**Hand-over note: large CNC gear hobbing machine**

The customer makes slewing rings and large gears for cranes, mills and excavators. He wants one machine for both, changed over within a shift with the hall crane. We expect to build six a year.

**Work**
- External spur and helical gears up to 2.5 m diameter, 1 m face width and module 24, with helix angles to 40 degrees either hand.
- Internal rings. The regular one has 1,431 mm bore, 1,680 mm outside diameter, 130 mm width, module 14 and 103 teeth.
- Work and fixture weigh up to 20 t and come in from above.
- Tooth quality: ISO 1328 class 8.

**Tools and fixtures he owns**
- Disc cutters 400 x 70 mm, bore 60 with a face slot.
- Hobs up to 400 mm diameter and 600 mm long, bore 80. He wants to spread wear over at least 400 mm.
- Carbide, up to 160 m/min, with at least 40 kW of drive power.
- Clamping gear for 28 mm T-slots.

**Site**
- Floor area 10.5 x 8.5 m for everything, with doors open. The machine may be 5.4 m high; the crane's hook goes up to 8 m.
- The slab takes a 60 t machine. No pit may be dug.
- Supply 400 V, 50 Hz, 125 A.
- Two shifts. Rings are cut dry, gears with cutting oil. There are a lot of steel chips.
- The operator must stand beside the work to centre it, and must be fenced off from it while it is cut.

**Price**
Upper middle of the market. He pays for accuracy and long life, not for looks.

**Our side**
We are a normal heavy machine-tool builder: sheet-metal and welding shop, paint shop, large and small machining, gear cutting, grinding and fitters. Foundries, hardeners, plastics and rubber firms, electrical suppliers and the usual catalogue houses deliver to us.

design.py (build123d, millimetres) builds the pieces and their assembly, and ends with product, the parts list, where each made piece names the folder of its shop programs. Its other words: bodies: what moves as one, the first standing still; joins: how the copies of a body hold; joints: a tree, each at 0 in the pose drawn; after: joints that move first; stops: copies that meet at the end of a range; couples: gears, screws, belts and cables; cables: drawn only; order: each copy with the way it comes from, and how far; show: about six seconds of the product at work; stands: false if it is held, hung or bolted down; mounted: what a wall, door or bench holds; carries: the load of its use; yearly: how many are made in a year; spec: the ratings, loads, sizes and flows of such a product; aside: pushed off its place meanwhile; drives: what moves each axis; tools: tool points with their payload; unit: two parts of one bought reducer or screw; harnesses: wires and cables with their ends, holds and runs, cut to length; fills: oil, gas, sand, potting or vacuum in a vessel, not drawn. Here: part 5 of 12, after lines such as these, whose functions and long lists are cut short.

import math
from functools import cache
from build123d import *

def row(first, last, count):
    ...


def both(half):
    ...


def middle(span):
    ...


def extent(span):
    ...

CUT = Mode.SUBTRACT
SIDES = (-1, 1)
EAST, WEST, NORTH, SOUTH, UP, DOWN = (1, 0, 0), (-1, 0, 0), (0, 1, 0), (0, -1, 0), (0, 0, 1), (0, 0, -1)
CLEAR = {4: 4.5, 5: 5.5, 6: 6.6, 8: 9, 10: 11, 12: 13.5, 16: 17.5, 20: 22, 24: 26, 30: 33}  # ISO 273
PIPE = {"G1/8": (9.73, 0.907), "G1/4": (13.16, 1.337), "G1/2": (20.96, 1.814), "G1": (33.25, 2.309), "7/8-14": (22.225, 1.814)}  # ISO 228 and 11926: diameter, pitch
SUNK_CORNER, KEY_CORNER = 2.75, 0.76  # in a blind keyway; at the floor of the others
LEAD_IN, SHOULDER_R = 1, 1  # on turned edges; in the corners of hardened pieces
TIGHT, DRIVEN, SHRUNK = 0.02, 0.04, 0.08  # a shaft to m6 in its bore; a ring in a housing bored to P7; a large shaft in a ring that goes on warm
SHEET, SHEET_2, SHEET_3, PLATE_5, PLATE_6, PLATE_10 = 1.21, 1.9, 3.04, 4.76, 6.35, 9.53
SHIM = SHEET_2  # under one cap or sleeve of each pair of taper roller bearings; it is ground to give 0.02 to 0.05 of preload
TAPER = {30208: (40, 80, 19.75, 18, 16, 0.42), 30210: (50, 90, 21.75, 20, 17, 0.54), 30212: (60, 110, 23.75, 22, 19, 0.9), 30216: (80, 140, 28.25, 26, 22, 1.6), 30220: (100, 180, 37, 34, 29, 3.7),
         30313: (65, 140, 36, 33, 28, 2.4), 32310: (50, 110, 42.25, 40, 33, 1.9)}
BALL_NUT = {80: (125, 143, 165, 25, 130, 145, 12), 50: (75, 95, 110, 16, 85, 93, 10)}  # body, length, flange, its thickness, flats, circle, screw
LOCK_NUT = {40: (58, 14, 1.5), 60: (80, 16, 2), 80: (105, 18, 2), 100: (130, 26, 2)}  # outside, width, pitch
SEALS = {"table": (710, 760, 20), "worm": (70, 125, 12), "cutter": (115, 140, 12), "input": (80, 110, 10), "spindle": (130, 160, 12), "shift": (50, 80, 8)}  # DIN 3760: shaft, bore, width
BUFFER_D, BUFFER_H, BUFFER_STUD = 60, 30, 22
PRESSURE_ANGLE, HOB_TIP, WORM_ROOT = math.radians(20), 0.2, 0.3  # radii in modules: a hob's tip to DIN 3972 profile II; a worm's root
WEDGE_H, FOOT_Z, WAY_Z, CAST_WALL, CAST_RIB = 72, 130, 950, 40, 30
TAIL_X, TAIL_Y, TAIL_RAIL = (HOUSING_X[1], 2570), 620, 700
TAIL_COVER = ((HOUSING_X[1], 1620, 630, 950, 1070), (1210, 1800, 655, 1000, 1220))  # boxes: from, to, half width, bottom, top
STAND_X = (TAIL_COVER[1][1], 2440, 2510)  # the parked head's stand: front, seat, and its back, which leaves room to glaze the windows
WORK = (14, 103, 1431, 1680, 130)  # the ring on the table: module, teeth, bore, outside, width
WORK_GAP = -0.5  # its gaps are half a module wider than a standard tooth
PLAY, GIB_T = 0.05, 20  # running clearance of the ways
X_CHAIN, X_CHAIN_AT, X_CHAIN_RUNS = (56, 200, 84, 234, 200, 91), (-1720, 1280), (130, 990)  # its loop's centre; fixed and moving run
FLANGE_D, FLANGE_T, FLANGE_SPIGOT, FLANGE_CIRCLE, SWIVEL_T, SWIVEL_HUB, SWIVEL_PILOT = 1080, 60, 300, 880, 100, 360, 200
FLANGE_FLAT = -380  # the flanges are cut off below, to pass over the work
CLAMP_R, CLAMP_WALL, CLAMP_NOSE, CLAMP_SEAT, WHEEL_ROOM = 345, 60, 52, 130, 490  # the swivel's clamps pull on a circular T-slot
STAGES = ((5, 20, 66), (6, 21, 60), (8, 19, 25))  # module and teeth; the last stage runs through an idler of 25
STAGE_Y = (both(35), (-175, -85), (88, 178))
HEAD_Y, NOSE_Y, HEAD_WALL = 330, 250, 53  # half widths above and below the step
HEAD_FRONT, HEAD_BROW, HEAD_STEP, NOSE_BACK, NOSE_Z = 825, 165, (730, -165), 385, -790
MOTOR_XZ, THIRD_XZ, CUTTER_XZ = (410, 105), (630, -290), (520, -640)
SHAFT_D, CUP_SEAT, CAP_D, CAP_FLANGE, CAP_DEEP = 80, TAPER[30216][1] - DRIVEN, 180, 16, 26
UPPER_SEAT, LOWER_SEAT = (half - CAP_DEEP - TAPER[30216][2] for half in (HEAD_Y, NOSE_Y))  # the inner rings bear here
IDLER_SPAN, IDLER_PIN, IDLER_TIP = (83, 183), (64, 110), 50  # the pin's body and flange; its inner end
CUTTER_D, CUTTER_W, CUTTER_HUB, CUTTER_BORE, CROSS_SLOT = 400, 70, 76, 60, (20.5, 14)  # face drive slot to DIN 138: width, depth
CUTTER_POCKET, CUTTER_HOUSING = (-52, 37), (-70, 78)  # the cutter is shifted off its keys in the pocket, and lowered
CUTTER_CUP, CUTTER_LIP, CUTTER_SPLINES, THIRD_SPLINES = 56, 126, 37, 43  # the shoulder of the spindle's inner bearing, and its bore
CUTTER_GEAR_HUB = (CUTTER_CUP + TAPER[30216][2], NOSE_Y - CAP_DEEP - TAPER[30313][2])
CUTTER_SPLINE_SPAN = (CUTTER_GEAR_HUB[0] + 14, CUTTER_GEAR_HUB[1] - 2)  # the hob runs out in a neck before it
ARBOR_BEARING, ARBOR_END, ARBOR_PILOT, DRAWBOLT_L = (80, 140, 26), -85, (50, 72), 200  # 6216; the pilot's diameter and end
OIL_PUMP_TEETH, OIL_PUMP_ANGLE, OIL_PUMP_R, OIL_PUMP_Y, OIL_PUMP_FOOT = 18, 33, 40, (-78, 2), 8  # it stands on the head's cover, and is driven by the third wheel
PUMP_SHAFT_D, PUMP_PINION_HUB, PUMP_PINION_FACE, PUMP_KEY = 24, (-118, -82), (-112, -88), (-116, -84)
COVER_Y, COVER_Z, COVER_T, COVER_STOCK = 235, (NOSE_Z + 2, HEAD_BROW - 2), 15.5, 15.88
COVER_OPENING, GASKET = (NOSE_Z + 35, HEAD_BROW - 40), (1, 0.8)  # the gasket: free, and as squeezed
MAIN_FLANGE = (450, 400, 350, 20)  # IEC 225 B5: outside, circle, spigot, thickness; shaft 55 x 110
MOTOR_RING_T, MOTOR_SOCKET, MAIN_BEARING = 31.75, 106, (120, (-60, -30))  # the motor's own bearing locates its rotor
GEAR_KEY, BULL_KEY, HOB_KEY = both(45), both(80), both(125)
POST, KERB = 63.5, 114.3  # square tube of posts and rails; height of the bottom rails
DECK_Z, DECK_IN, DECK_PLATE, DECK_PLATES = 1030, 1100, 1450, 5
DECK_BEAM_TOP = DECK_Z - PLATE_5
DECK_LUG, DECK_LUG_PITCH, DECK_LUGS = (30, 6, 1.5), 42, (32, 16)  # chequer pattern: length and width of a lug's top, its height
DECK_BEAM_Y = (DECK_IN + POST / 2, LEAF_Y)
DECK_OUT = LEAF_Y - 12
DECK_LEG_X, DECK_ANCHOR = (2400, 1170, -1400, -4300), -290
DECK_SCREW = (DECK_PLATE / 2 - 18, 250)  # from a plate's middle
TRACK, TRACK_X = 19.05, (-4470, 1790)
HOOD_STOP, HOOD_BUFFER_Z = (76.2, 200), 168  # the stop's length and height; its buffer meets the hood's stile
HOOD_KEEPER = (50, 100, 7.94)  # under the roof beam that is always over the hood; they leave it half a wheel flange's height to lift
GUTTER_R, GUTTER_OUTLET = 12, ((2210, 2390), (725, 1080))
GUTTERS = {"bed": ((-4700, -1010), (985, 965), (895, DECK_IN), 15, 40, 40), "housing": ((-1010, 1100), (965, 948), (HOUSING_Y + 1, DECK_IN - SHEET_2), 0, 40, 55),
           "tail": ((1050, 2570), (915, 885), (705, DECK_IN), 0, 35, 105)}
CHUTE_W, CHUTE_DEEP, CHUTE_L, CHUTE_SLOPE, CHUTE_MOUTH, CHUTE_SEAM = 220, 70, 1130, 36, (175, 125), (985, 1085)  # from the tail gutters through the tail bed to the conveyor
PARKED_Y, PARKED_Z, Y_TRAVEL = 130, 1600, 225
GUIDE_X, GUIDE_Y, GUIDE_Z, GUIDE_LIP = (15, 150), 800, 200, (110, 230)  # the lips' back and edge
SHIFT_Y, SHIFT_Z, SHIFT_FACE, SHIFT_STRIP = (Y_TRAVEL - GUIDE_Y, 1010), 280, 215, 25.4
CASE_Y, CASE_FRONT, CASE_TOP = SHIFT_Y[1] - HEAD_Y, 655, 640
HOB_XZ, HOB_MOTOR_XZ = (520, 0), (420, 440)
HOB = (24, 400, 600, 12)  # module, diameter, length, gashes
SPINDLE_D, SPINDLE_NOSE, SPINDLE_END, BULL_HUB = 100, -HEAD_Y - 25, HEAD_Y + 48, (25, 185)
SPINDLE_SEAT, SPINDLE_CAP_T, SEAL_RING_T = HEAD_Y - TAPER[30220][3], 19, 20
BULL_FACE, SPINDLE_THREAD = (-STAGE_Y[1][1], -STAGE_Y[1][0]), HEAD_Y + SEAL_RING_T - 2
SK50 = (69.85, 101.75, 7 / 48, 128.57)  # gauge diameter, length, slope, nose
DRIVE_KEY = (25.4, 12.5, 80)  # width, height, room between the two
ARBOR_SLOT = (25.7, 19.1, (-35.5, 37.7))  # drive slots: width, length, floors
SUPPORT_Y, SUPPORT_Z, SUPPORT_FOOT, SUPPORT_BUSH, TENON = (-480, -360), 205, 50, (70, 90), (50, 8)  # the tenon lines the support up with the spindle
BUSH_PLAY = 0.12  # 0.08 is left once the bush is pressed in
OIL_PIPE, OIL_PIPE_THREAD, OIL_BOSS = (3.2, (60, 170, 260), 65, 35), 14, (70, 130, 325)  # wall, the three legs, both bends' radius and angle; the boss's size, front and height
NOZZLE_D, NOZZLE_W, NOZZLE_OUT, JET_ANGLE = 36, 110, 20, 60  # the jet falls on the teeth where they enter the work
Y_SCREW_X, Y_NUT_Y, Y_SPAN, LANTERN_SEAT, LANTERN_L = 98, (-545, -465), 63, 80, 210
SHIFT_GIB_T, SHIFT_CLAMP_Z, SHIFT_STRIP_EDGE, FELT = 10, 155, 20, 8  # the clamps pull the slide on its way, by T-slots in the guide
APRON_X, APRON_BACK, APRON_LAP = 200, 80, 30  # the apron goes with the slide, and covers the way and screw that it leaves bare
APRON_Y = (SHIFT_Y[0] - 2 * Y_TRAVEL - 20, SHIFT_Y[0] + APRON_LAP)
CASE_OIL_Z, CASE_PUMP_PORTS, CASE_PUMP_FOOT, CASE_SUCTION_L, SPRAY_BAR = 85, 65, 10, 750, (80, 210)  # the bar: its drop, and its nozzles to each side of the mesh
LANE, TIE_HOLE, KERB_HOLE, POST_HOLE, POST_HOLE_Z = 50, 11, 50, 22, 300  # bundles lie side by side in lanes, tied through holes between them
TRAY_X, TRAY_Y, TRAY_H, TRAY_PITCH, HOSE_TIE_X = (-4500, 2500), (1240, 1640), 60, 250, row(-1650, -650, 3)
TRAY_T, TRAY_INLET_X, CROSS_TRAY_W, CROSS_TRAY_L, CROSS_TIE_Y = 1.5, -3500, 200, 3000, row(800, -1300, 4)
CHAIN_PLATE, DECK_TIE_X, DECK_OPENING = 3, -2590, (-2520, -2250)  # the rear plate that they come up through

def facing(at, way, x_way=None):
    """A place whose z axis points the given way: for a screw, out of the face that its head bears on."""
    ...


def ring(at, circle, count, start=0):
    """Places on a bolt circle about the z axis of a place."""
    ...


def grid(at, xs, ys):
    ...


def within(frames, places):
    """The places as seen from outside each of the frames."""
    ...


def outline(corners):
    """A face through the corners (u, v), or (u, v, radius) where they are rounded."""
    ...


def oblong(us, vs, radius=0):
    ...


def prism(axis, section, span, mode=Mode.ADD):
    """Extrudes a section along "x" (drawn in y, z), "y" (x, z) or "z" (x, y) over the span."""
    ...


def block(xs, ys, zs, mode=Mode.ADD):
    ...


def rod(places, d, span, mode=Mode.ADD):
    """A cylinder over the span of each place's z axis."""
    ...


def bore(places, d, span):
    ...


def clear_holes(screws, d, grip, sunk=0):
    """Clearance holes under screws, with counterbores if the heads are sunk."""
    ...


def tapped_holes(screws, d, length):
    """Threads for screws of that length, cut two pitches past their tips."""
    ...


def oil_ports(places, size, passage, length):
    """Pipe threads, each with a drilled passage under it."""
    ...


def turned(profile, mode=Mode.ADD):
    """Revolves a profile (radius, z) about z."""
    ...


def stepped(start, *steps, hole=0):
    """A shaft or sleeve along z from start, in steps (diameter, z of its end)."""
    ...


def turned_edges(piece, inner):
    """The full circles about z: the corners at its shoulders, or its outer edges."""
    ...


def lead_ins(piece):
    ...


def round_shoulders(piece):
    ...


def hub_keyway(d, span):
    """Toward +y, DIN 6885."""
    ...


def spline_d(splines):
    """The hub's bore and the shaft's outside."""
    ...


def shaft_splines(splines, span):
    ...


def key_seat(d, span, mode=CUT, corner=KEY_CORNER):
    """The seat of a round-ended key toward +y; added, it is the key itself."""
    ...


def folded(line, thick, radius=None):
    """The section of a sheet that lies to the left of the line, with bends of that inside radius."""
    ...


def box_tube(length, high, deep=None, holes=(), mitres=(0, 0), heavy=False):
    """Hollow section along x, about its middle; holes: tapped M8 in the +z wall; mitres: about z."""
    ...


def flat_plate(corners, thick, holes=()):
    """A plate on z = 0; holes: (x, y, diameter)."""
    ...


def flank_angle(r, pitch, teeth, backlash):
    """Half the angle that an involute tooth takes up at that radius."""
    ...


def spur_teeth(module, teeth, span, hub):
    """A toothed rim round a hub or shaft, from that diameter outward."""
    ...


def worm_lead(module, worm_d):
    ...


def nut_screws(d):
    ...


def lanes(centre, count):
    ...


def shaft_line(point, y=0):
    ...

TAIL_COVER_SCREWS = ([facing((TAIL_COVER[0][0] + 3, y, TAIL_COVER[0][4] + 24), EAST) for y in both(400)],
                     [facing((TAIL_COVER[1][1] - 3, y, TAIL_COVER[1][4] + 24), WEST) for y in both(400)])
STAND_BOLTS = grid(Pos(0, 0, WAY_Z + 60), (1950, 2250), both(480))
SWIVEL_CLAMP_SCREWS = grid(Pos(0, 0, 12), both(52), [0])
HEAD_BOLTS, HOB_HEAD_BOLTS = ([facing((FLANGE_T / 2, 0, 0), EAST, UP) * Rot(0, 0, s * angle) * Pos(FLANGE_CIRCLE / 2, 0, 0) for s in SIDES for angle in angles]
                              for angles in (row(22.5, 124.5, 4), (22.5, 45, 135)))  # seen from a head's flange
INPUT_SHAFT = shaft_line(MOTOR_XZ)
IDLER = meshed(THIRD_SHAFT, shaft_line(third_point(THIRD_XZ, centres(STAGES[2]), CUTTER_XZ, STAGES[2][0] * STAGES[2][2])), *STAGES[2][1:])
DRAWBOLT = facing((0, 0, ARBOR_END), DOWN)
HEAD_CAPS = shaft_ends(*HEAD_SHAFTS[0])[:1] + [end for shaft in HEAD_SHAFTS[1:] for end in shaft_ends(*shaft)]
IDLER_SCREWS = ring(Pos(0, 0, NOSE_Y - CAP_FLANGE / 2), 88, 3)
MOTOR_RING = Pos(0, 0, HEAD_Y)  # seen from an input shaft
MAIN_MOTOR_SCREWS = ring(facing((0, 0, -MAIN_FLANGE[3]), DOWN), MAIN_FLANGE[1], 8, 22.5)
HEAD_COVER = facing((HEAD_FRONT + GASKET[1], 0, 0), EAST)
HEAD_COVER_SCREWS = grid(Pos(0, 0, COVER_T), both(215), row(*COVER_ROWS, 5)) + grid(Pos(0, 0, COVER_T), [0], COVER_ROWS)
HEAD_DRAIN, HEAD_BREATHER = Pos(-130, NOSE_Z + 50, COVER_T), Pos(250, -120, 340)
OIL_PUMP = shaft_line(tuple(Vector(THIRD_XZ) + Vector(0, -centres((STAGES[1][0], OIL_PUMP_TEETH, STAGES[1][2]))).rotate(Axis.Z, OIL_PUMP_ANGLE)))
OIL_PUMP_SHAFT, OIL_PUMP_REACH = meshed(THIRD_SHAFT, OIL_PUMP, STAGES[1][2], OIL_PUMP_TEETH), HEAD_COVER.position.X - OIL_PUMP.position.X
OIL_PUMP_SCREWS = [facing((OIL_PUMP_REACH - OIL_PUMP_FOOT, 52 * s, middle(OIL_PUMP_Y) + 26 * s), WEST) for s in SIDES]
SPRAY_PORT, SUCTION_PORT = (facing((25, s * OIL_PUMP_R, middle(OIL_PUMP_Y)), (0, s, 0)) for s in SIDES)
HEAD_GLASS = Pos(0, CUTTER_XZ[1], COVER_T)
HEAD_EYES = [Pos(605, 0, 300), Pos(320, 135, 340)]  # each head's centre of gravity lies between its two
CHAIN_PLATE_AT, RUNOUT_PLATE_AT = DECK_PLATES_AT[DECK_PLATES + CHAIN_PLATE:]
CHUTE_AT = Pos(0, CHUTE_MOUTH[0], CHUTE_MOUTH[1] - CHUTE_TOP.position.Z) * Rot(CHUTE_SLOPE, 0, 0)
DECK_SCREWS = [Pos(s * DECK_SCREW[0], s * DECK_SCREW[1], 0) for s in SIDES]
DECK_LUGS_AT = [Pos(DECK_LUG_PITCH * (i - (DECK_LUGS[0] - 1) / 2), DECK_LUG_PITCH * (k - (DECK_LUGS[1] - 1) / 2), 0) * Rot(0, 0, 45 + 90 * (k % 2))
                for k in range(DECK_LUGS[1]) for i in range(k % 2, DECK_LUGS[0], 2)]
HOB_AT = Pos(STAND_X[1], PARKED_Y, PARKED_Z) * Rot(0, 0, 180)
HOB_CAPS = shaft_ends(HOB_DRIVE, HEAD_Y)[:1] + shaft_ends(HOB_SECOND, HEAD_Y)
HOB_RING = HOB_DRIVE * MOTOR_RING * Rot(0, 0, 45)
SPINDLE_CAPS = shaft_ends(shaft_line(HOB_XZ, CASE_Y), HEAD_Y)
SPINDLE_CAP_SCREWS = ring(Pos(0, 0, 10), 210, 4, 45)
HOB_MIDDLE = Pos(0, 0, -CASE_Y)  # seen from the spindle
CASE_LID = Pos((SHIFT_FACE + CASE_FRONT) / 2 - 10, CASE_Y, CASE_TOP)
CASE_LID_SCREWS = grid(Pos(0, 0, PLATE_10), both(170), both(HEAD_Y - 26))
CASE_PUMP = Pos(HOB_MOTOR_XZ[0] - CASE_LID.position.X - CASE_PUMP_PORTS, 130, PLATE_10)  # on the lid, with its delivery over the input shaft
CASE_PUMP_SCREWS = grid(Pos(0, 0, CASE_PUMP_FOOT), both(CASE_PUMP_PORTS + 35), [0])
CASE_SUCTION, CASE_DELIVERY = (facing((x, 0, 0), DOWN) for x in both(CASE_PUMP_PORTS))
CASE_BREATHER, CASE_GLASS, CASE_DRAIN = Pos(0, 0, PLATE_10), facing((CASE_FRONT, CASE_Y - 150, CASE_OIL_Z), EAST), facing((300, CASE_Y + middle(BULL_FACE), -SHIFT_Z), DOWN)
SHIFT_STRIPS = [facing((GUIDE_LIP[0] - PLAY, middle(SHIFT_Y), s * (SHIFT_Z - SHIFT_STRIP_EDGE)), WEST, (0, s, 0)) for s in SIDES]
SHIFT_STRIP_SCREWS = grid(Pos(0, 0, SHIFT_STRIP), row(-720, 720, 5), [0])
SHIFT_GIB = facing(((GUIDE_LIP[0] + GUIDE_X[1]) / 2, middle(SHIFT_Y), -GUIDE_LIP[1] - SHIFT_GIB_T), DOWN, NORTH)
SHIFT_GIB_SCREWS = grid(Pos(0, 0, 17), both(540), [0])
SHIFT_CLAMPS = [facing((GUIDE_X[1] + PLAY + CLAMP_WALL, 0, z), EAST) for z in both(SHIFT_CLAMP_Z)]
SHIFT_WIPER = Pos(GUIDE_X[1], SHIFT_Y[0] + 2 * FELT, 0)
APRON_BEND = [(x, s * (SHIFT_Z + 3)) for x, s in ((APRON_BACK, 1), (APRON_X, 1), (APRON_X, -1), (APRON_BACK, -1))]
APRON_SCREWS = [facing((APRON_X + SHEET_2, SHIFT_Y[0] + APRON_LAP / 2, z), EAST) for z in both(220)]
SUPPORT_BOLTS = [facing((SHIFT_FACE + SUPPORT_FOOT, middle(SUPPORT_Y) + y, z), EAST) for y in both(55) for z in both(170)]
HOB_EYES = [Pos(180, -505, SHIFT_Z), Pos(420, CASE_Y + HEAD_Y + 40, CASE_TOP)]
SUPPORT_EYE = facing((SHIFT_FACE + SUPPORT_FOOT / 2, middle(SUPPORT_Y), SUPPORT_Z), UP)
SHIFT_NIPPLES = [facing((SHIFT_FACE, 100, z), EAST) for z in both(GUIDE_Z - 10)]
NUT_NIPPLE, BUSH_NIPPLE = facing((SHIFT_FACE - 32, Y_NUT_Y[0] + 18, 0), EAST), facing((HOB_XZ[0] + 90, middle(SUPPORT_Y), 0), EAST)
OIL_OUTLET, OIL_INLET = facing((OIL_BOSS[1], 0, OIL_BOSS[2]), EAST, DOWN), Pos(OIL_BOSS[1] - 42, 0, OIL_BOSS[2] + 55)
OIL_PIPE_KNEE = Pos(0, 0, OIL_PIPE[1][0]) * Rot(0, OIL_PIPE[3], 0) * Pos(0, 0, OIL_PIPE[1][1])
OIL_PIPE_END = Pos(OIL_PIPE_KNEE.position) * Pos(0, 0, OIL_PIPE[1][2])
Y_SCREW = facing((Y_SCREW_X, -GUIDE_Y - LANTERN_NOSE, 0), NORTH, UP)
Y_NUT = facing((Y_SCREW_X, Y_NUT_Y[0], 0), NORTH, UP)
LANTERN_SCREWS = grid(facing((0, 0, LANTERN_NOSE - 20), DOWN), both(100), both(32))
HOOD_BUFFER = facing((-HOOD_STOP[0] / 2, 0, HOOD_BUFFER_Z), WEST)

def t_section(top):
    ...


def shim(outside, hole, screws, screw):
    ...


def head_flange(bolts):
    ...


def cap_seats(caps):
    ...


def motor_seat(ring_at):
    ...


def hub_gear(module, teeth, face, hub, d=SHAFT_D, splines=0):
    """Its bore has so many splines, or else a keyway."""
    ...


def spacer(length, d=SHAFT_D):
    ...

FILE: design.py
@cache
def make_main_motor_case():
    outside, _, spigot, thick = MAIN_FLANGE
    with BuildPart() as case:
        turned([(0, 5), ((spigot - PLAY) / 2, 5), ((spigot - PLAY) / 2, 0), (outside / 2, 0), (outside / 2, -thick), (185, -thick), (185, -420, 25), (0, -420)])
        prism("z", oblong(both(160), both(160), 55), (-400, -710))  # cowl
        turned([(0, -710), (150, -710), (150, -770, 25), (0, -770)])  # fan
        prism("y", oblong(both(95), (-640, -430), 12), (0, 235))  # terminal box
        with Locations(*grid(Pos(0, 0, -770), [0], row(-90, 90, 7))):
            Box(150, 16, 16, mode=CUT)
        with Locations(*[(x, y, -560) for x in both(160) for y in row(-75, 75, 4)]):
            Box(12, 22, 210, mode=CUT)  # air outlets
        clear_holes(MAIN_MOTOR_SCREWS, 16, thick)
        bore(Pos(), 55.2, (5, -600))
        bore(Pos(), MAIN_BEARING[0] + 0.2, (MAIN_BEARING[1][0] - PLAY, MAIN_BEARING[1][1] + PLAY))
    return case.part


@cache
def make_main_motor_shaft():
    with BuildPart() as shaft:
        rod(Pos(), 55 + TIGHT, (-590, 110))
        rod(Pos(), *MAIN_BEARING)
        key_seat(55, (15, 105), Mode.ADD)
    return shaft.part


# ---- Internal milling head
def cutter_room(r):
    x, z = CUTTER_XZ
    return [(x - r, z - r), (x + r, z - r), (x + r, z + r, r), (x - r, z + r, r)]


def make_internal_head():
    cutter, floor = shaft_line(CUTTER_XZ), FLANGE_FLAT + 35
    with BuildPart() as head:
        prism("y", [(FLANGE_T, 340), (450, 340, 200), (HEAD_FRONT, HEAD_BROW), (HEAD_FRONT, NOSE_Z), (NOSE_BACK, NOSE_Z, 135), (NOSE_BACK, FLANGE_FLAT, 30), (FLANGE_T, FLANGE_FLAT)], both(HEAD_Y))
        for s in SIDES:
            prism("y", [(0, HEAD_STEP[1]), (*HEAD_STEP, 40), (HEAD_STEP[0], NOSE_Z), (0, NOSE_Z)], (s * NOSE_Y, s * HEAD_Y), CUT)
            prism("z", [(HEAD_FRONT, s * 260), (740, s * HEAD_Y), (HEAD_FRONT, s * HEAD_Y)], (NOSE_Z, 340), CUT)
            prism("z", [(NOSE_BACK, s * 205), (NOSE_BACK + 30, s * NOSE_Y), (NOSE_BACK, s * NOSE_Y)], (NOSE_Z, FLANGE_FLAT - 30), CUT)  # clears the ring's bore
        head_flange(HEAD_BOLTS)
        rod(HEAD_EYES, 80, (0, -65))
        with BuildPart(mode=CUT):  # the oil bath
            prism("y", [(100, -135, 20), (722, -135, 20), (722, 175, 20), (440, 305, 170), (100, 305, 20)], both(HEAD_Y - HEAD_WALL))
            prism("y", [(100, floor, 20), (NOSE_BACK + 22, floor, 50), (NOSE_BACK + 22, COVER_OPENING[0], 105), (HEAD_FRONT, COVER_OPENING[0]), (HEAD_FRONT, COVER_OPENING[1]), (100, COVER_OPENING[1])], both(NOSE_Y - HEAD_WALL))
            prism("y", cutter_room(CUTTER_D / 2 + 35), CUTTER_HOUSING, CUT)
            prism("y", [(NOSE_BACK, NOSE_Z), (CUTTER_XZ[0] + 100, NOSE_Z), (CUTTER_XZ[0] + 100, CUTTER_XZ[1] + 100, 100), (NOSE_BACK, CUTTER_XZ[1] + 100)], (-NOSE_Y, 0), CUT)  # the arbor's bore stays dry
            bore(IDLER, 90, (0, IDLER_SPAN[0]))
        prism("y", cutter_room(CUTTER_D / 2 + 10), CUTTER_POCKET, CUT)
        bore(cutter, ARBOR_BEARING[1], (-NOSE_Y, CUTTER_POCKET[1] + SEALS["cutter"][2]))
        bore(cutter, CUTTER_LIP, (0, CUTTER_CUP))
        bore(cutter, CUP_SEAT, (CUTTER_CUP, NOSE_Y))
        oil_ports([HEAD_BREATHER], "G1/2", 16.5, 40)
        cap_seats(HEAD_CAPS)
        motor_seat(INPUT_SHAFT * MOTOR_RING)
        bore(IDLER, TAPER[32310][0], (IDLER_TIP - 2, NOSE_Y))
        bore(IDLER, IDLER_PIN[0], (IDLER_SPAN[1], NOSE_Y))
        bore(IDLER, IDLER_PIN[1], (NOSE_Y - CAP_FLANGE - SHIM, NOSE_Y))
        tapped_holes(within(IDLER, IDLER_SCREWS), 8, 25)
        tapped_holes(within(HEAD_COVER, HEAD_COVER_SCREWS), 10, 35)
        tapped_holes(HEAD_EYES, 30, 45)
    return head.part


def make_head_cover():
    with BuildPart() as cover:
        prism("z", oblong(both(COVER_Y), COVER_Z, 12), (0, COVER_T))
        with Locations(*HEAD_COVER_SCREWS):
            CounterSinkHole(CLEAR[10] / 2, 1.12 * 10, counter_sink_angle=90)
        bore(HEAD_GLASS, PIPE["G1"][0], (0, -COVER_T))
        bore(HEAD_DRAIN, PIPE["G1/2"][0], (0, -COVER_T))
        tapped_holes(within(HEAD_COVER.inverse() * OIL_PUMP, OIL_PUMP_SCREWS), 6, 16)
    return cover.part


def make_cover_gasket():
    with BuildPart() as gasket:
        prism("z", oblong(both(COVER_Y), COVER_Z, 12), (0, GASKET[0]))
        prism("z", oblong(both(NOSE_Y - HEAD_WALL), COVER_OPENING, 5), (0, GASKET[0]), CUT)
        clear_holes(HEAD_COVER_SCREWS, 10, COVER_T)
    return gasket.part


def make_sight_glass():
    with BuildPart() as glass:
        with BuildSketch():
            RegularPolygon(20, 6, major_radius=False)
        extrude(amount=9)
        rod(Pos(), 33.25, (0, -13))
        bore(Pos(), 26, (7, 9))
    return glass.part


def make_oil_pump():
    """It delivers the same way whichever way the cutter turns."""
    r = OIL_PUMP_R
    with BuildPart() as pump:
        prism("z", [(-r, -r, r), (OIL_PUMP_REACH, -r), (OIL_PUMP_REACH, r), (-r, r, r)], OIL_PUMP_Y)
        block((OIL_PUMP_REACH - OIL_PUMP_FOOT, OIL_PUMP_REACH), both(r + 24), OIL_PUMP_Y)
        bore(Pos(), PUMP_SHAFT_D + 0.2, (OIL_PUMP_Y[0], OIL_PUMP_Y[1] - 10))
        oil_ports([SPRAY_PORT, SUCTION_PORT], "G1/2", 14, r)
        clear_holes(OIL_PUMP_SCREWS, 6, OIL_PUMP_FOOT)
    return pump.part


def make_oil_pump_shaft():
    with BuildPart() as shaft:
        rod(Pos(), PUMP_SHAFT_D + TIGHT, (PUMP_PINION_HUB[0], OIL_PUMP_Y[1] - 10.2))
        key_seat(PUMP_SHAFT_D, PUMP_KEY, Mode.ADD)
    return shaft.part


def make_pump_pinion():
    return hub_gear(STAGES[1][0], OIL_PUMP_TEETH, PUMP_PINION_FACE, PUMP_PINION_HUB, PUMP_SHAFT_D)


def make_suction_pipe(length):
    with BuildPart() as pipe:
        stepped(-OIL_PIPE_THREAD, (PIPE["G1/2"][0], length - 35), (40, length), hole=15)
        with GridLocations(5, 0, 3, 1):
            block(both(0.5), both(10), (length - 3, length))  # strainer
    return pipe.part


def make_spray_lance():
    """Its cone of oil takes in the first two stages and the bearings of their shafts."""
    nozzle = Pos(0, 0, 535) * Rot(0, -115, 0)
    with BuildPart() as lance:
        stepped(-OIL_PIPE_THREAD, (PIPE["G1/2"][0], nozzle.position.Z - 25), (32, nozzle.position.Z + 18))
        rod(nozzle, 18, (0, 40))
        bore(Pos(), 15, (-OIL_PIPE_THREAD, nozzle.position.Z + 8))
        bore(nozzle, 4, (0, 40))
    return lance.part


def make_second_spacer():
    return spacer(UPPER_SEAT - CUTTER_HUB)


def make_third_shaft():
    end = NOSE_Y - CAP_DEEP
    with BuildPart() as shaft:
        stepped(-end, (SHAFT_D + TIGHT, -LOWER_SEAT), (spline_d(THIRD_SPLINES)[1], LOWER_SEAT), (SHAFT_D + TIGHT, end))
        lead_ins(shaft)
        round_shoulders(shaft)
        shaft_splines(THIRD_SPLINES, both(LOWER_SEAT))
    return shaft.part


def make_third_wheel():
    return hub_gear(*STAGES[1][::2], STAGE_Y[1], (-LOWER_SEAT, -CUTTER_HUB), splines=THIRD_SPLINES)


def make_third_spacer():
    with BuildPart() as sleeve:
        stepped(0, (108, 2 * CUTTER_HUB), hole=spline_d(THIRD_SPLINES)[1] + 0.2)
        lead_ins(sleeve)
    return sleeve.part


def make_third_pinion():
    return hub_gear(*STAGES[2][:2], STAGE_Y[2], (CUTTER_HUB, LOWER_SEAT), splines=THIRD_SPLINES)


def make_idler():
    _, outside, wide, *_ = TAPER[32310]
    with BuildPart() as idler:
        stepped(STAGE_Y[2][0], (outside + 26, STAGE_Y[2][1]), hole=outside - 12)
        bore(Pos(), outside - TIGHT, (IDLER_SPAN[0], IDLER_SPAN[0] + wide))  # N7: the outer rings turn
        bore(Pos(), outside - TIGHT, (IDLER_SPAN[1], IDLER_SPAN[1] - wide))
        lead_ins(idler)
        round_shoulders(idler)
        spur_teeth(*STAGES[2][::2], STAGE_Y[2], outside + 13)
    return idler.part


def make_idler_pin():
    with BuildPart() as pin:
        stepped(IDLER_TIP, (TAPER[32310][0] + TIGHT, IDLER_SPAN[1]), (IDLER_PIN[0] - PLAY, NOSE_Y - CAP_FLANGE), (IDLER_PIN[1] - 2, NOSE_Y))
        lead_ins(pin)
        clear_holes(IDLER_SCREWS, 8, CAP_FLANGE / 2, CAP_FLANGE / 2)
    return pin.part


def make_idler_shim():
    return shim(IDLER_PIN[1] - 2, IDLER_PIN[0], IDLER_SCREWS, 8)


def make_cutter_spindle():
    """It stays in its bearings when the cutter is changed, and drives it by two face keys."""
    nose, face, (inner, outer), (wide, deep) = SEALS["cutter"][0], CUTTER_W / 2, CUTTER_GEAR_HUB, CROSS_SLOT
    nut, neck, ramp = outer + TAPER[30313][3], 68, CUTTER_SPLINE_SPAN[0]
    with BuildPart() as spindle:
        stepped(face, (nose, CUTTER_CUP - 4), (92, inner - TAPER[30216][3]), (SHAFT_D + TIGHT, inner - 2), (neck, ramp), (spline_d(CUTTER_SPLINES)[1], CUTTER_SPLINE_SPAN[1]),
                (TAPER[30313][0] + TIGHT, nut - 3), (60, nut + LOCK_NUT[60][1] + 1))
        round_shoulders(spindle)
        bore(Pos(), ARBOR_PILOT[0], (face, ARBOR_PILOT[1] + 2))
        lead_ins(spindle)
        turned([(neck / 2, ramp - 2), (neck / 2, ramp), (neck / 2 + 6, ramp + 8), (neck / 2 + 6, ramp - 2)], CUT)
        stepped(face - deep + 1, (nose - 2 * LEAD_IN, face), hole=CUTTER_BORE + 2)
        for s in SIDES:
            prism("x", oblong(sorted((s * (wide - 0.5) / 2, s * nose)), (0, face), KEY_CORNER), both(nose), CUT)
        shaft_splines(CUTTER_SPLINES, CUTTER_SPLINE_SPAN)
        tapped_holes([DRAWBOLT], 24, DRAWBOLT_L)
    return spindle.part


def make_spindle_gear():
    return hub_gear(*STAGES[2][::2], STAGE_Y[2], CUTTER_GEAR_HUB, splines=CUTTER_SPLINES)


def make_cutter_arbor():
    """With the drawbolt out it is pulled from the cutter together with its bearing."""
    face = CUTTER_W / 2
    with BuildPart() as arbor:
        stepped(ARBOR_END, (ARBOR_BEARING[0] + TIGHT, ARBOR_END + ARBOR_BEARING[2]), (92, -face - 20), (SEALS["cutter"][0], -face), (CUTTER_BORE - TIGHT, face - 2),
                (ARBOR_PILOT[0] - TIGHT, ARBOR_PILOT[1]), hole=CLEAR[24])
        lead_ins(arbor)
        round_shoulders(arbor)
        tapped_holes(ring(DRAWBOLT, 56, 2), 10, 15)  # for the puller
    return arbor.part


def make_gashing_cutter():
    """Its inserts have the involute form of the ring's gaps, and are relieved behind the edge."""
    module, teeth, hole, *_ = WORK
    r, deep, root, proud = CUTTER_D / 2, 34, hole / 2 + 2 * module, 4
    flank = [Vector(at, 0).rotate(Axis.Z, math.degrees(flank_angle(at, module * teeth / 2, teeth, WORK_GAP * module))) + (r - root, 0) for at in row(root - deep, root, 7)]
    edge, other = (Edge.make_spline([(point.X, 0, s * point.Y) for point in flank]) for s in SIDES)
    form = Face(Wire([edge, Edge.make_line(edge @ 1, other @ 1), other, Edge.make_line(other @ 0, edge @ 0)]))
    half = [(CUTTER_BORE / 2, CUTTER_W / 2, 2), (125, CUTTER_W / 2), *[(point.X - proud, point.Y) for point in (flank[0], flank[-1])]]
    with BuildPart() as cutter:
        turned(half + [(x, -z, *radius) for x, z, *radius in half[::-1]])
        with PolarLocations(0, 16):
            prism("z", [(r + 5, 0), (r - deep - 18, 0, 6), (r + 5, 40)], both(CUTTER_W), CUT)  # chip pockets
            add(Solid.extrude(form, (-2.5, -12, 0)))  # each row of inserts as one
        block(both(SEALS["cutter"][0] / 2 + 2), both(CROSS_SLOT[0] / 2), (CUTTER_W / 2 - CROSS_SLOT[1], CUTTER_W), CUT)
        block(both(SEALS["cutter"][0] / 2 + 2), both(CROSS_SLOT[0] / 2 + LEAD_IN), (CUTTER_W / 2 - LEAD_IN, CUTTER_W), CUT)  # clears the keys' roots
    return cutter.part


# ---- Decks
def make_deck_leg():
    return box_tube(DECK_BEAM_TOP - POST - PLATE_10, POST)


def make_deck_foot():
    return flat_plate(oblong(both(45), both(extent(DECK_BEAM_Y) / 2 + 45), 8), PLATE_10, [(0, DECK_ANCHOR, CLEAR[12])])


def make_deck_beam():
    return box_tube(DECK_PLATE * DECK_PLATES + POST, POST)


def make_deck_joist():
    length, shift = DECK_BEAM_Y[1] - DECK_BEAM_Y[0] - POST, (DECK_IN + DECK_OUT - sum(DECK_BEAM_Y)) / 2
    with BuildPart() as joist:
        add(box_tube(length, POST, heavy=True))
        bore([Pos(shift + s * DECK_SCREW[1], s * (DECK_PLATE / 2 - DECK_SCREW[0]), 0) for s in SIDES], 6, (0, POST))
    return joist.part


def make_runout_plate():
    with BuildPart() as plate:  # smooth, for the drag chain to roll out on
        block(both(DECK_PLATE / 2 - 3), both((DECK_OUT - DECK_IN) / 2), (-PLATE_5, 0))
        with Locations(*DECK_SCREWS):
            CounterSinkHole(CLEAR[6] / 2, 1.12 * 6, counter_sink_angle=90)
    return plate.part


def make_deck_plate():
    long, wide, high = DECK_LUG
    with BuildPart() as lug:
        with BuildSketch():
            Rectangle(long + 2 * high, wide + 2 * high)
        extrude(amount=high, taper=45)
    with BuildPart() as plate:  # chequer plate, embossed and not rolled
        add(make_runout_plate())
        with Locations(*DECK_LUGS_AT):
            add(lug.part)
            add(Pos(0, 0, -PLATE_5) * lug.part, mode=CUT)
    return plate.part


def make_chain_deck_plate():
    with BuildPart() as plate:
        add(make_runout_plate())
        with Locations(CHAIN_PLATE_AT.inverse() * Pos(0, X_CHAIN_AT[1], DECK_Z)):
            prism("z", oblong(DECK_OPENING, both(X_CHAIN[1] / 2 + 10), 20), (0, -PLATE_5), CUT)
    return plate.part


def tray_section(span):
    return folded([(span[0], TRAY_H), (span[0], 0), (span[1], 0), (span[1], TRAY_H)], TRAY_T)


def make_cable_tray():
    with BuildPart() as tray:
        prism("x", tray_section(TRAY_Y), TRAY_X)
        block((TRAY_X[0], TRAY_INLET_X), (TRAY_Y[1] - 10, TRAY_Y[1]), (0, TRAY_H), CUT)  # where the cables come in
        bore(grid(Pos(), range(TRAY_X[0] + 100, TRAY_X[1], TRAY_PITCH), lanes(middle(TRAY_Y), 7)), TIE_HOLE, (0, TRAY_T))
    return tray.part


def make_cross_tray():
    with BuildPart() as tray:  # under the column bed
        prism("x", tray_section(both(CROSS_TRAY_W / 2)), (TRAY_Y[0] - CROSS_TRAY_L, TRAY_Y[0]))
        for s in SIDES:  # lugs that lie on the main tray's side
            block((TRAY_Y[0] - TRAY_T, TRAY_Y[0]), (s * (CROSS_TRAY_W / 2 - TRAY_T), s * (CROSS_TRAY_W / 2 + 50)), (15, TRAY_H))
        bore(grid(Pos(), CROSS_TIE_Y, lanes(0, 2)), TIE_HOLE, (0, TRAY_T))
    return tray.part


def gutter_line(name):
    _, _, edges, rise, inner_lip, outer_lip = GUTTERS[name]
    inner, outer = (y - DECK_IN for y in edges)
    return [(inner, rise + inner_lip), (inner, rise), (outer, 0), (outer, outer_lip)]


def gutter(name):
    with BuildPart() as trough:
        prism("x", folded(gutter_line(name), SHEET_2, GUTTER_R), both(extent(GUTTERS[name][0]) / 2))
    return trough.part


def make_bed_gutter():
    return gutter("bed")


def make_housing_gutter():
    return gutter("housing")


def gutter_outlet():
    return oblong([x - middle(GUTTERS["tail"][0]) for x in GUTTER_OUTLET[0]], [y - DECK_IN for y in GUTTER_OUTLET[1]], 10)


def make_tail_gutter(side):
    with BuildPart() as trough:
        add(gutter("tail"))
        prism("z", [(side * x, y, radius) for x, y, radius in gutter_outlet()], (0, SHEET_2), CUT)
    return trough.part


def chute_line():
    return [(-CHUTE_W / 2, CHUTE_W), (-CHUTE_W / 2, 0), (CHUTE_W / 2, 0), (CHUTE_W / 2, CHUTE_W)]


def chute_side():
    """Its upper edge, which rises to the gutter's underside: along the floor, and above it."""
    inner, outer = (tuple((CHUTE_AT.inverse() * Pos(0, y, 0)).position)[1:] for y in CHUTE_SEAM)
    return [(CHUTE_L, 20), outer, inner, (inner[0] - 150, CHUTE_DEEP), (0, CHUTE_DEEP)]


def make_chip_chute():
    with BuildPart() as chute:
        prism("y", folded(chute_line(), SHEET_2), (0, 2 * CHUTE_L))
        prism("x", [(0, 0), (CHUTE_L, 0), *chute_side()], both(CHUTE_W), Mode.INTERSECT)
    return chute.part


def make_hood_track():
    with BuildPart() as track:
        block(both((TRACK_X[1] - TRACK_X[0]) / 2), both(TRACK / 2), (0, TRACK))
    return track.part


def make_hood_stop():
    with BuildPart() as stop:
        block(both(HOOD_STOP[0] / 2), both(TRACK / 2), (0, HOOD_STOP[1]))
        tapped_holes([HOOD_BUFFER], 10, BUFFER_STUD)
    return stop.part


def make_hood_keeper():
    return flat_plate(oblong(both(HOOD_KEEPER[0] / 2), both(HOOD_KEEPER[1] / 2), 6), HOOD_KEEPER[2])

# ---- Hob head
def make_head_stand():
    front, seat, back = STAND_X
    deck = STAND_BOLTS[0].position.Z
    with BuildPart() as stand:
        prism("z", oblong((front, TAIL_X[1]), both(560), 20), (WAY_Z, deck))
        prism("z", oblong((front + 80, seat - 80), both(290), 60), (WAY_Z, deck), CUT)
        prism("x", [(-390, deck), (PARKED_Y + 390, deck), (PARKED_Y + 390, PARKED_Z + 480, 150), (-390, PARKED_Z + 480, 150)], (seat, back))
        block((front, front + CAST_RIB), both(460), (deck, TAIL_COVER[1][4] + 45))
        for s in SIDES:
            prism("y", [(front, deck), (seat, deck), (seat, PARKED_Z + FLANGE_FLAT - 15), (front, deck + 120)], (s * 350, s * 390))
        bore(HOB_AT * facing((0, 0, 0), EAST), FLANGE_SPIGOT, (0, seat - back))
        tapped_holes(within(HOB_AT, HOB_HEAD_BOLTS), 30, 80)
        clear_holes(STAND_BOLTS, 30, deck - WAY_Z)
        tapped_holes(TAIL_COVER_SCREWS[1], 8, 16)
    return stand.part


def guide_slot(clamp):
    return [(x, clamp.position.Z + across) for across, x in t_section(GUIDE_X[1])]


def make_hob_head_base():
    with BuildPart() as base:
        head_flange(HOB_HEAD_BOLTS)
        block(GUIDE_X, both(GUIDE_Y), both(GUIDE_Z))
        block((GUIDE_LIP[0], GUIDE_X[1]), both(GUIDE_Y), both(GUIDE_LIP[1]))
        prism("x", oblong((-2 * GUIDE_Y, Y_NUT_Y[1] + Y_TRAVEL), both(76), 12), (45, GUIDE_X[1]), CUT)  # the nut's channel, whose end stops the slide
        prism("x", oblong((-GUIDE_Y, -50), both(30), 20), (65, GUIDE_X[1]), CUT)
        for clamp in SHIFT_CLAMPS:
            prism("y", guide_slot(clamp), both(GUIDE_Y), CUT)
        with Locations((0, 170, 0), (0, 560, 0)):
            prism("x", oblong(both(180), both(110), 40), (FLANGE_T, GUIDE_X[1]), CUT)
        prism("x", oblong(both(OIL_BOSS[0] / 2), (OIL_BOSS[2] - OIL_BOSS[0] / 2, OIL_INLET.position.Z), 8), (FLANGE_T, OIL_BOSS[1]))
        oil_ports([OIL_OUTLET], "7/8-14", 15.875, 56)
        oil_ports([OIL_INLET], "G1/2", 14.287, OIL_INLET.position.Z - OIL_BOSS[2])
        tapped_holes(within(Y_SCREW, LANTERN_SCREWS), 12, 45)
        bore([screw for screw in within(SHIFT_STRIPS, SHIFT_STRIP_SCREWS) if abs(screw.position.Y) < FLANGE_CIRCLE / 2], 28, (0, GUIDE_LIP[0]))  # the strips' screws go in through these
    return base.part


def make_oil_pipe():
    """Leads the cutting oil between hob and motor to the cut, which stays there however the hob is shifted."""
    (wall, legs, radius, _), d = OIL_PIPE, PIPE["7/8-14"][0]
    with BuildPart() as pipe:
        with BuildLine() as path:
            FilletPolyline((0, 0, -OIL_PIPE_THREAD), (0, 0, legs[0]), OIL_PIPE_KNEE.position, OIL_PIPE_END.position, radius=radius)
        with BuildSketch(Plane.XY.offset(-OIL_PIPE_THREAD)):
            Circle(d / 2)
            Circle(d / 2 - wall, mode=CUT)
        sweep(path=path.line)
    return pipe.part


def make_fan_nozzle():
    bar = facing((0, 0, NOZZLE_OUT), NORTH)
    with BuildPart() as nozzle:
        rod(Pos(), 30, (2 - OIL_PIPE_THREAD, NOZZLE_OUT))
        rod(bar, NOZZLE_D, both(NOZZLE_W / 2))
        bore(bar, NOZZLE_D - 10, both(NOZZLE_W / 2 - 3))
        bore(Pos(), 16, (0, NOZZLE_OUT))
        bore(Pos(), PIPE["7/8-14"][0], (0, -OIL_PIPE_THREAD))
        with Locations(Pos(0, 0, NOZZLE_OUT) * Rot(0, JET_ANGLE, 0)):
            block(both(0.6), both(NOZZLE_W / 2 - 5), (0, NOZZLE_D), CUT)
    return nozzle.part


def tenon_groove():
    return oblong((SHIFT_Y[0] - 40, SUPPORT_Y[1] + 60), both(TENON[0] / 2), 16)


def make_shift_slide():
    spindle, case, room = shaft_line(HOB_XZ, CASE_Y), (CASE_Y - HEAD_Y, CASE_Y + HEAD_Y), HEAD_Y - HEAD_WALL
    back, bull = SHIFT_FACE + 20, (BULL_FACE[0] - 15, BULL_HUB[1] + 5)
    with BuildPart() as slide:
        block((GUIDE_LIP[0] - PLAY, SHIFT_FACE), SHIFT_Y, both(SHIFT_Z))
        block((0, GUIDE_X[1] + PLAY), SHIFT_Y, (SHIFT_GIB.position.Z, GUIDE_LIP[1] + PLAY), CUT)
        block((APRON_X, SHIFT_FACE), (SHIFT_Y[0], APRON_Y[1] + 1), both(SHIFT_Z), CUT)
        with Locations(SHIFT_WIPER):
            add(make_shift_wiper(), mode=CUT)
        block((50, APRON_X), Y_NUT_Y, both(62))
        prism("y", [(SHIFT_FACE - 20, -SHIFT_Z), (430, -SHIFT_Z, 100), (CASE_FRONT, -70, 100), (CASE_FRONT, CASE_TOP), (SHIFT_FACE - 20, CASE_TOP)], case)
        rod(spindle, 440, (bull[0] - 25, bull[1] + 25))
        with Locations(HOB_EYES[1]):
            prism("z", [(-40, -50), (40, -50), (40, 40, 40), (-40, 40, 40)], (0, -90))
        prism("y", [(back, 30 - SHIFT_Z, 30), (420, 30 - SHIFT_Z, 70), (CASE_FRONT - 25, -55, 75), (CASE_FRONT - 25, CASE_TOP), (back, CASE_TOP)], (CASE_Y - room, CASE_Y + room), CUT)
        prism("y", [(back, -195, 30), (HOB_XZ[0] + 195, -195, 195), (HOB_XZ[0] + 195, 195, 195), (back, 195)], (CASE_Y + bull[0], CASE_Y + bull[1]), CUT)
        bore(spindle, 162, both(HEAD_Y))
        bore(SPINDLE_CAPS, TAPER[30220][1] - DRIVEN, (0, -TAPER[30220][2]))
        cap_seats(HOB_CAPS)
        motor_seat(HOB_RING)
        bore(Y_NUT, BALL_NUT[50][0], (0, extent(Y_NUT_Y)))
        tapped_holes(within(Y_NUT, nut_screws(50)), 10, 35)
        tapped_holes(within(SPINDLE_CAPS, SPINDLE_CAP_SCREWS) + within(CASE_LID, CASE_LID_SCREWS), 8, 25)
        tapped_holes(within(SHIFT_STRIPS, SHIFT_STRIP_SCREWS), 16, 65)
        clear_holes(within(SHIFT_GIB, SHIFT_GIB_SCREWS), 8, 17, 30)
        bore(SHIFT_CLAMPS, CLAMP_SEAT, (0, 10))
        bore(SHIFT_CLAMPS, CLAMP_NOSE, (0, -CLAMP_WALL))
        tapped_holes(within(SHIFT_CLAMPS, SWIVEL_CLAMP_SCREWS), 8, 25)
        tapped_holes(APRON_SCREWS, 8, 16)
        tapped_holes(SUPPORT_BOLTS, 24, 90)
        tapped_holes(HOB_EYES, 30, 45)
        prism("x", tenon_groove(), (SHIFT_FACE - TENON[1] - 2, SHIFT_FACE), CUT)
        bore(NUT_NIPPLE, 22, (0, 32))
        oil_ports([NUT_NIPPLE, *SHIFT_NIPPLES], "G1/8", 8.5, SHIFT_FACE - GUIDE_X[1])
        bore(CASE_GLASS, PIPE["G1"][0], (0, -30))
        oil_ports([CASE_DRAIN], "G1/2", 16.5, 90)
    return slide.part


def make_shift_strip():
    holes = [(screw.position.X, 0, CLEAR[16]) for screw in SHIFT_STRIP_SCREWS]
    return flat_plate(oblong(both(extent(SHIFT_Y) / 2), (-SHIFT_STRIP_EDGE, SHIFT_Z - SHIFT_STRIP_EDGE - GUIDE_Z - 4)), SHIFT_STRIP, holes)


def make_shift_gib():
    """It lies under the guide, is ground to fit, and is shimmed as the way wears."""
    with BuildPart() as gib:
        block(both(extent(SHIFT_Y) / 2), both((GUIDE_X[1] - GUIDE_LIP[0]) / 2 - 1), (PLAY - SHIFT_GIB_T, 0))
        bore(SHIFT_GIB_SCREWS, 8, (0, -50))
    return gib.part


def wiper_groove(y=0):
    return oblong((y - FELT / 2, y + FELT / 2), both(GUIDE_LIP[1] - 2), FELT / 2 - 0.5)


def make_shift_wiper():
    with BuildPart(mode=Mode.PRIVATE) as felt:
        prism("x", wiper_groove(), (0, FELT))
    return felt.part


def make_shift_apron():
    with BuildPart() as apron:
        prism("y", folded(APRON_BEND, SHEET_2), APRON_Y)
        clear_holes(APRON_SCREWS, 8, SHEET_2)
    return apron.part


def make_gear_case_lid():
    holes = [(screw.position.X, screw.position.Y, CLEAR[8]) for screw in CASE_LID_SCREWS] + [(0, 0, PIPE["G1/2"][0])]
    holes += [(at.position.X, at.position.Y, d) for places, d in ((CASE_PUMP_SCREWS, 8), ([CASE_SUCTION, CASE_DELIVERY], 23)) for at in within(CASE_PUMP, places)]
    return flat_plate(oblong(both((CASE_FRONT - SHIFT_FACE) / 2 + 8), both(HEAD_Y - 2), 10), PLATE_10, holes)


def make_case_pump():
    """It runs with the main motor's fan, so that the fast stage is wet before it turns."""
    with BuildPart() as pump:
        prism("z", oblong(both(CASE_PUMP_PORTS + 50), both(45), 15), (0, CASE_PUMP_FOOT))
        prism("z", oblong(both(CASE_PUMP_PORTS + 20), both(40), 20), (0, 55))
        turned([(0, 55), (55, 55), (55, 215, 10), (0, 215)])
        block(both(35), (-75, 0), (95, 165))  # terminal box
        oil_ports([CASE_SUCTION, CASE_DELIVERY], "G1/2", 14, 40)
        bore(facing((0, 0, 32), EAST), 12, both(CASE_PUMP_PORTS))
        clear_holes(CASE_PUMP_SCREWS, 8, CASE_PUMP_FOOT)
    return pump.part


def make_spray_bar():
    """One jet goes into the first mesh and one into each input bearing; what runs off passes the second shaft's bearings."""
    (drop, reach), mesh = SPRAY_BAR, CASE_PUMP.position.Y
    bar, nozzles = facing((0, mesh, drop), NORTH), [Pos(0, mesh + s * reach, drop) * Rot(-45 * s, 0, 0) for s in (-1, 0, 1)]
    with BuildPart() as spray:
        rod(Pos(), PIPE["G1/2"][0], (-OIL_PIPE_THREAD, drop))
        rod(bar, 26, both(reach + 20))
        rod(nozzles, 12, (0, 30))
        bore(Pos(), 15, (-OIL_PIPE_THREAD, drop))
        bore(bar, 18, both(reach + 16))
        bore(nozzles, 2.5, (0, 30))
    return spray.part


def make_flywheel():
    with BuildPart() as wheel:  # pressed on
        stepped(CUTTER_HUB, (SHAFT_D + 26, 110), (320, 240), (SHAFT_D + 26, UPPER_SEAT), hole=SHAFT_D)
        lead_ins(wheel)
        hub_keyway(SHAFT_D, (CUTTER_HUB, UPPER_SEAT))
    return wheel.part


def make_bull_wheel():
    return hub_gear(*STAGES[1][::2], BULL_FACE, BULL_HUB, SPINDLE_D)  # it goes on warm


def make_front_spindle_spacer():
    return spacer((SPINDLE_SEAT + BULL_HUB[0]) / 2, SPINDLE_D)


def make_rear_spindle_spacer():
    return spacer(SPINDLE_SEAT - BULL_HUB[1], SPINDLE_D)


def make_hob_spindle():
    (gauge, length, slope, nose), (wide, high, between) = SK50, DRIVE_KEY
    with BuildPart() as spindle:  # SK50 nose
        stepped(SPINDLE_NOSE, (nose, -HEAD_Y - SPINDLE_CAP_T), (SEALS["spindle"][0], -HEAD_Y), (SPINDLE_D + TIGHT, SPINDLE_THREAD), (SPINDLE_D, SPINDLE_END), hole=CLEAR[24])
        fillet(min(turned_edges(spindle, True), key=lambda edge: abs(edge.arc_center.Z + HEAD_Y)), SHOULDER_R)
        chamfer(spindle.edges().group_by(Axis.Z)[-1].sort_by(SortBy.RADIUS)[-1], LEAD_IN)
        turned([(0, SPINDLE_NOSE), (gauge / 2, SPINDLE_NOSE), (gauge / 2 - slope * (length + 3), SPINDLE_NOSE + length + 3), (0, SPINDLE_NOSE + length + 3)], CUT)
        stepped(SPINDLE_NOSE - high, (nose, SPINDLE_NOSE), hole=between)
        for s in SIDES:
            block(both(nose), (s * wide / 2, s * nose), (SPINDLE_NOSE, SPINDLE_NOSE - high), CUT)
        with Locations((0, 0, middle(BULL_HUB))):
            key_seat(SPINDLE_D, BULL_KEY)
    return spindle.part


def make_seal_ring():
    with BuildPart() as collar:
        stepped(0, (SEALS["spindle"][0], SEAL_RING_T), hole=SPINDLE_D)
        lead_ins(collar)
    return collar.part


def make_spindle_cap():
    with BuildPart() as cap:
        stepped(0, (240, SPINDLE_CAP_T), hole=SEALS["spindle"][0] + 1)
        bore(Pos(), SEALS["spindle"][1], (0, SPINDLE_CAP_T - 3))
        lead_ins(cap)
        clear_holes(SPINDLE_CAP_SCREWS, 8, 10, 10)
    return cap.part


def drive_slot():
    return oblong(both(ARBOR_SLOT[0] / 2), (SPINDLE_NOSE - ARBOR_SLOT[1], SPINDLE_NOSE + ARBOR_SLOT[1]), 7.5)


def make_hob_arbor():
    gauge, length, slope, nose = SK50
    collar, neck, tail = HOB[2] / 2 - CASE_Y, SPINDLE_NOSE - 3.2, SPINDLE_NOSE + length
    with BuildPart() as arbor:  # SK50 shank, with a flange as wide as the nose that takes the whole of both keys
        stepped(SUPPORT_Y[0] - 10 - CASE_Y, (SUPPORT_BUSH[0] - BUSH_PLAY, collar - HOB[2] - 24), (SHAFT_D, collar), (nose, neck))
        lead_ins(arbor)
        rod(Pos(), gauge, (neck, SPINDLE_NOSE))
        round_shoulders(arbor)
        turned([(0, SPINDLE_NOSE), (gauge / 2, SPINDLE_NOSE), (gauge / 2 - slope * length, tail), (0, tail)])
        for floor in ARBOR_SLOT[2]:
            prism("x", drive_slot(), (floor, 2 * floor), CUT)
        bore(Pos(), 24, (tail, tail - 47))
        with Locations(HOB_MIDDLE):
            key_seat(SHAFT_D, HOB_KEY)
    return arbor.part


def make_hob():
    module, d, length, gashes = HOB
    lead, deep, land, relief = worm_lead(module, d - 2.5 * module), 2.5 * module, 50, math.radians(14)
    tip = lead / 4 - deep / 2 * math.tan(PRESSURE_ANGLE)
    side = [(d / 2 - down, tip + down * math.tan(PRESSURE_ANGLE)) for down in (deep + 6, 0)]
    back = (-land * math.sin(relief), -land * math.cos(relief), -land * lead / math.pi / d)
    tooth = Solid.extrude(Plane.XZ * outline(side + [(r, -z) for r, z in side[::-1]]), back)  # it falls away behind its edges; insert and seat as one
    count = int((length / 2 - 60) / lead * gashes)
    with BuildPart() as hob:
        stepped(-length / 2, (150, 20 - length / 2), (d - 2 * deep, length / 2 - 20), (150, length / 2), hole=SHAFT_D)
        lead_ins(hob)
        with Locations(*[Pos(0, 0, k * lead / gashes) * Rot(0, 0, 360 * k / gashes) for k in range(-count, count + 1)]):
            add(tooth)
        hub_keyway(SHAFT_D, both(length))
    return hob.part


def make_arbor_support():
    top = SHIFT_FACE + SUPPORT_FOOT
    with BuildPart() as support:
        prism("x", oblong((SUPPORT_Y[0] - 30, SUPPORT_Y[1] + 30), both(SUPPORT_Z), 15), (SHIFT_FACE, top))
        block((SHIFT_FACE - TENON[1], top), (SUPPORT_Y[0] - 30, SUPPORT_Y[1] + 30), both((TENON[0] - TIGHT) / 2))
        prism("y", [(top, -135), (HOB_XZ[0] + 90, -85, 80), (HOB_XZ[0] + 90, 85, 80), (top, 135)], SUPPORT_Y)
        bore(shaft_line(HOB_XZ), SUPPORT_BUSH[1], SUPPORT_Y)
        clear_holes(SUPPORT_BOLTS, 24, SUPPORT_FOOT)
        tapped_holes([SUPPORT_EYE], 16, 27)  # for an eye bolt
        oil_ports([BUSH_NIPPLE], "G1/8", 8.5, 50)
    return support.part


def make_arbor_bush():
    with BuildPart() as bush:
        stepped(SUPPORT_Y[0], (SUPPORT_BUSH[1] + DRIVEN, SUPPORT_Y[1]), (SUPPORT_BUSH[1] + 12, SUPPORT_Y[1] + 6), hole=SUPPORT_BUSH[0])
        lead_ins(bush)
        bore(facing((0, 0, middle(SUPPORT_Y)), EAST), 8, (0, SUPPORT_BUSH[1]))  # for grease
    return bush.part
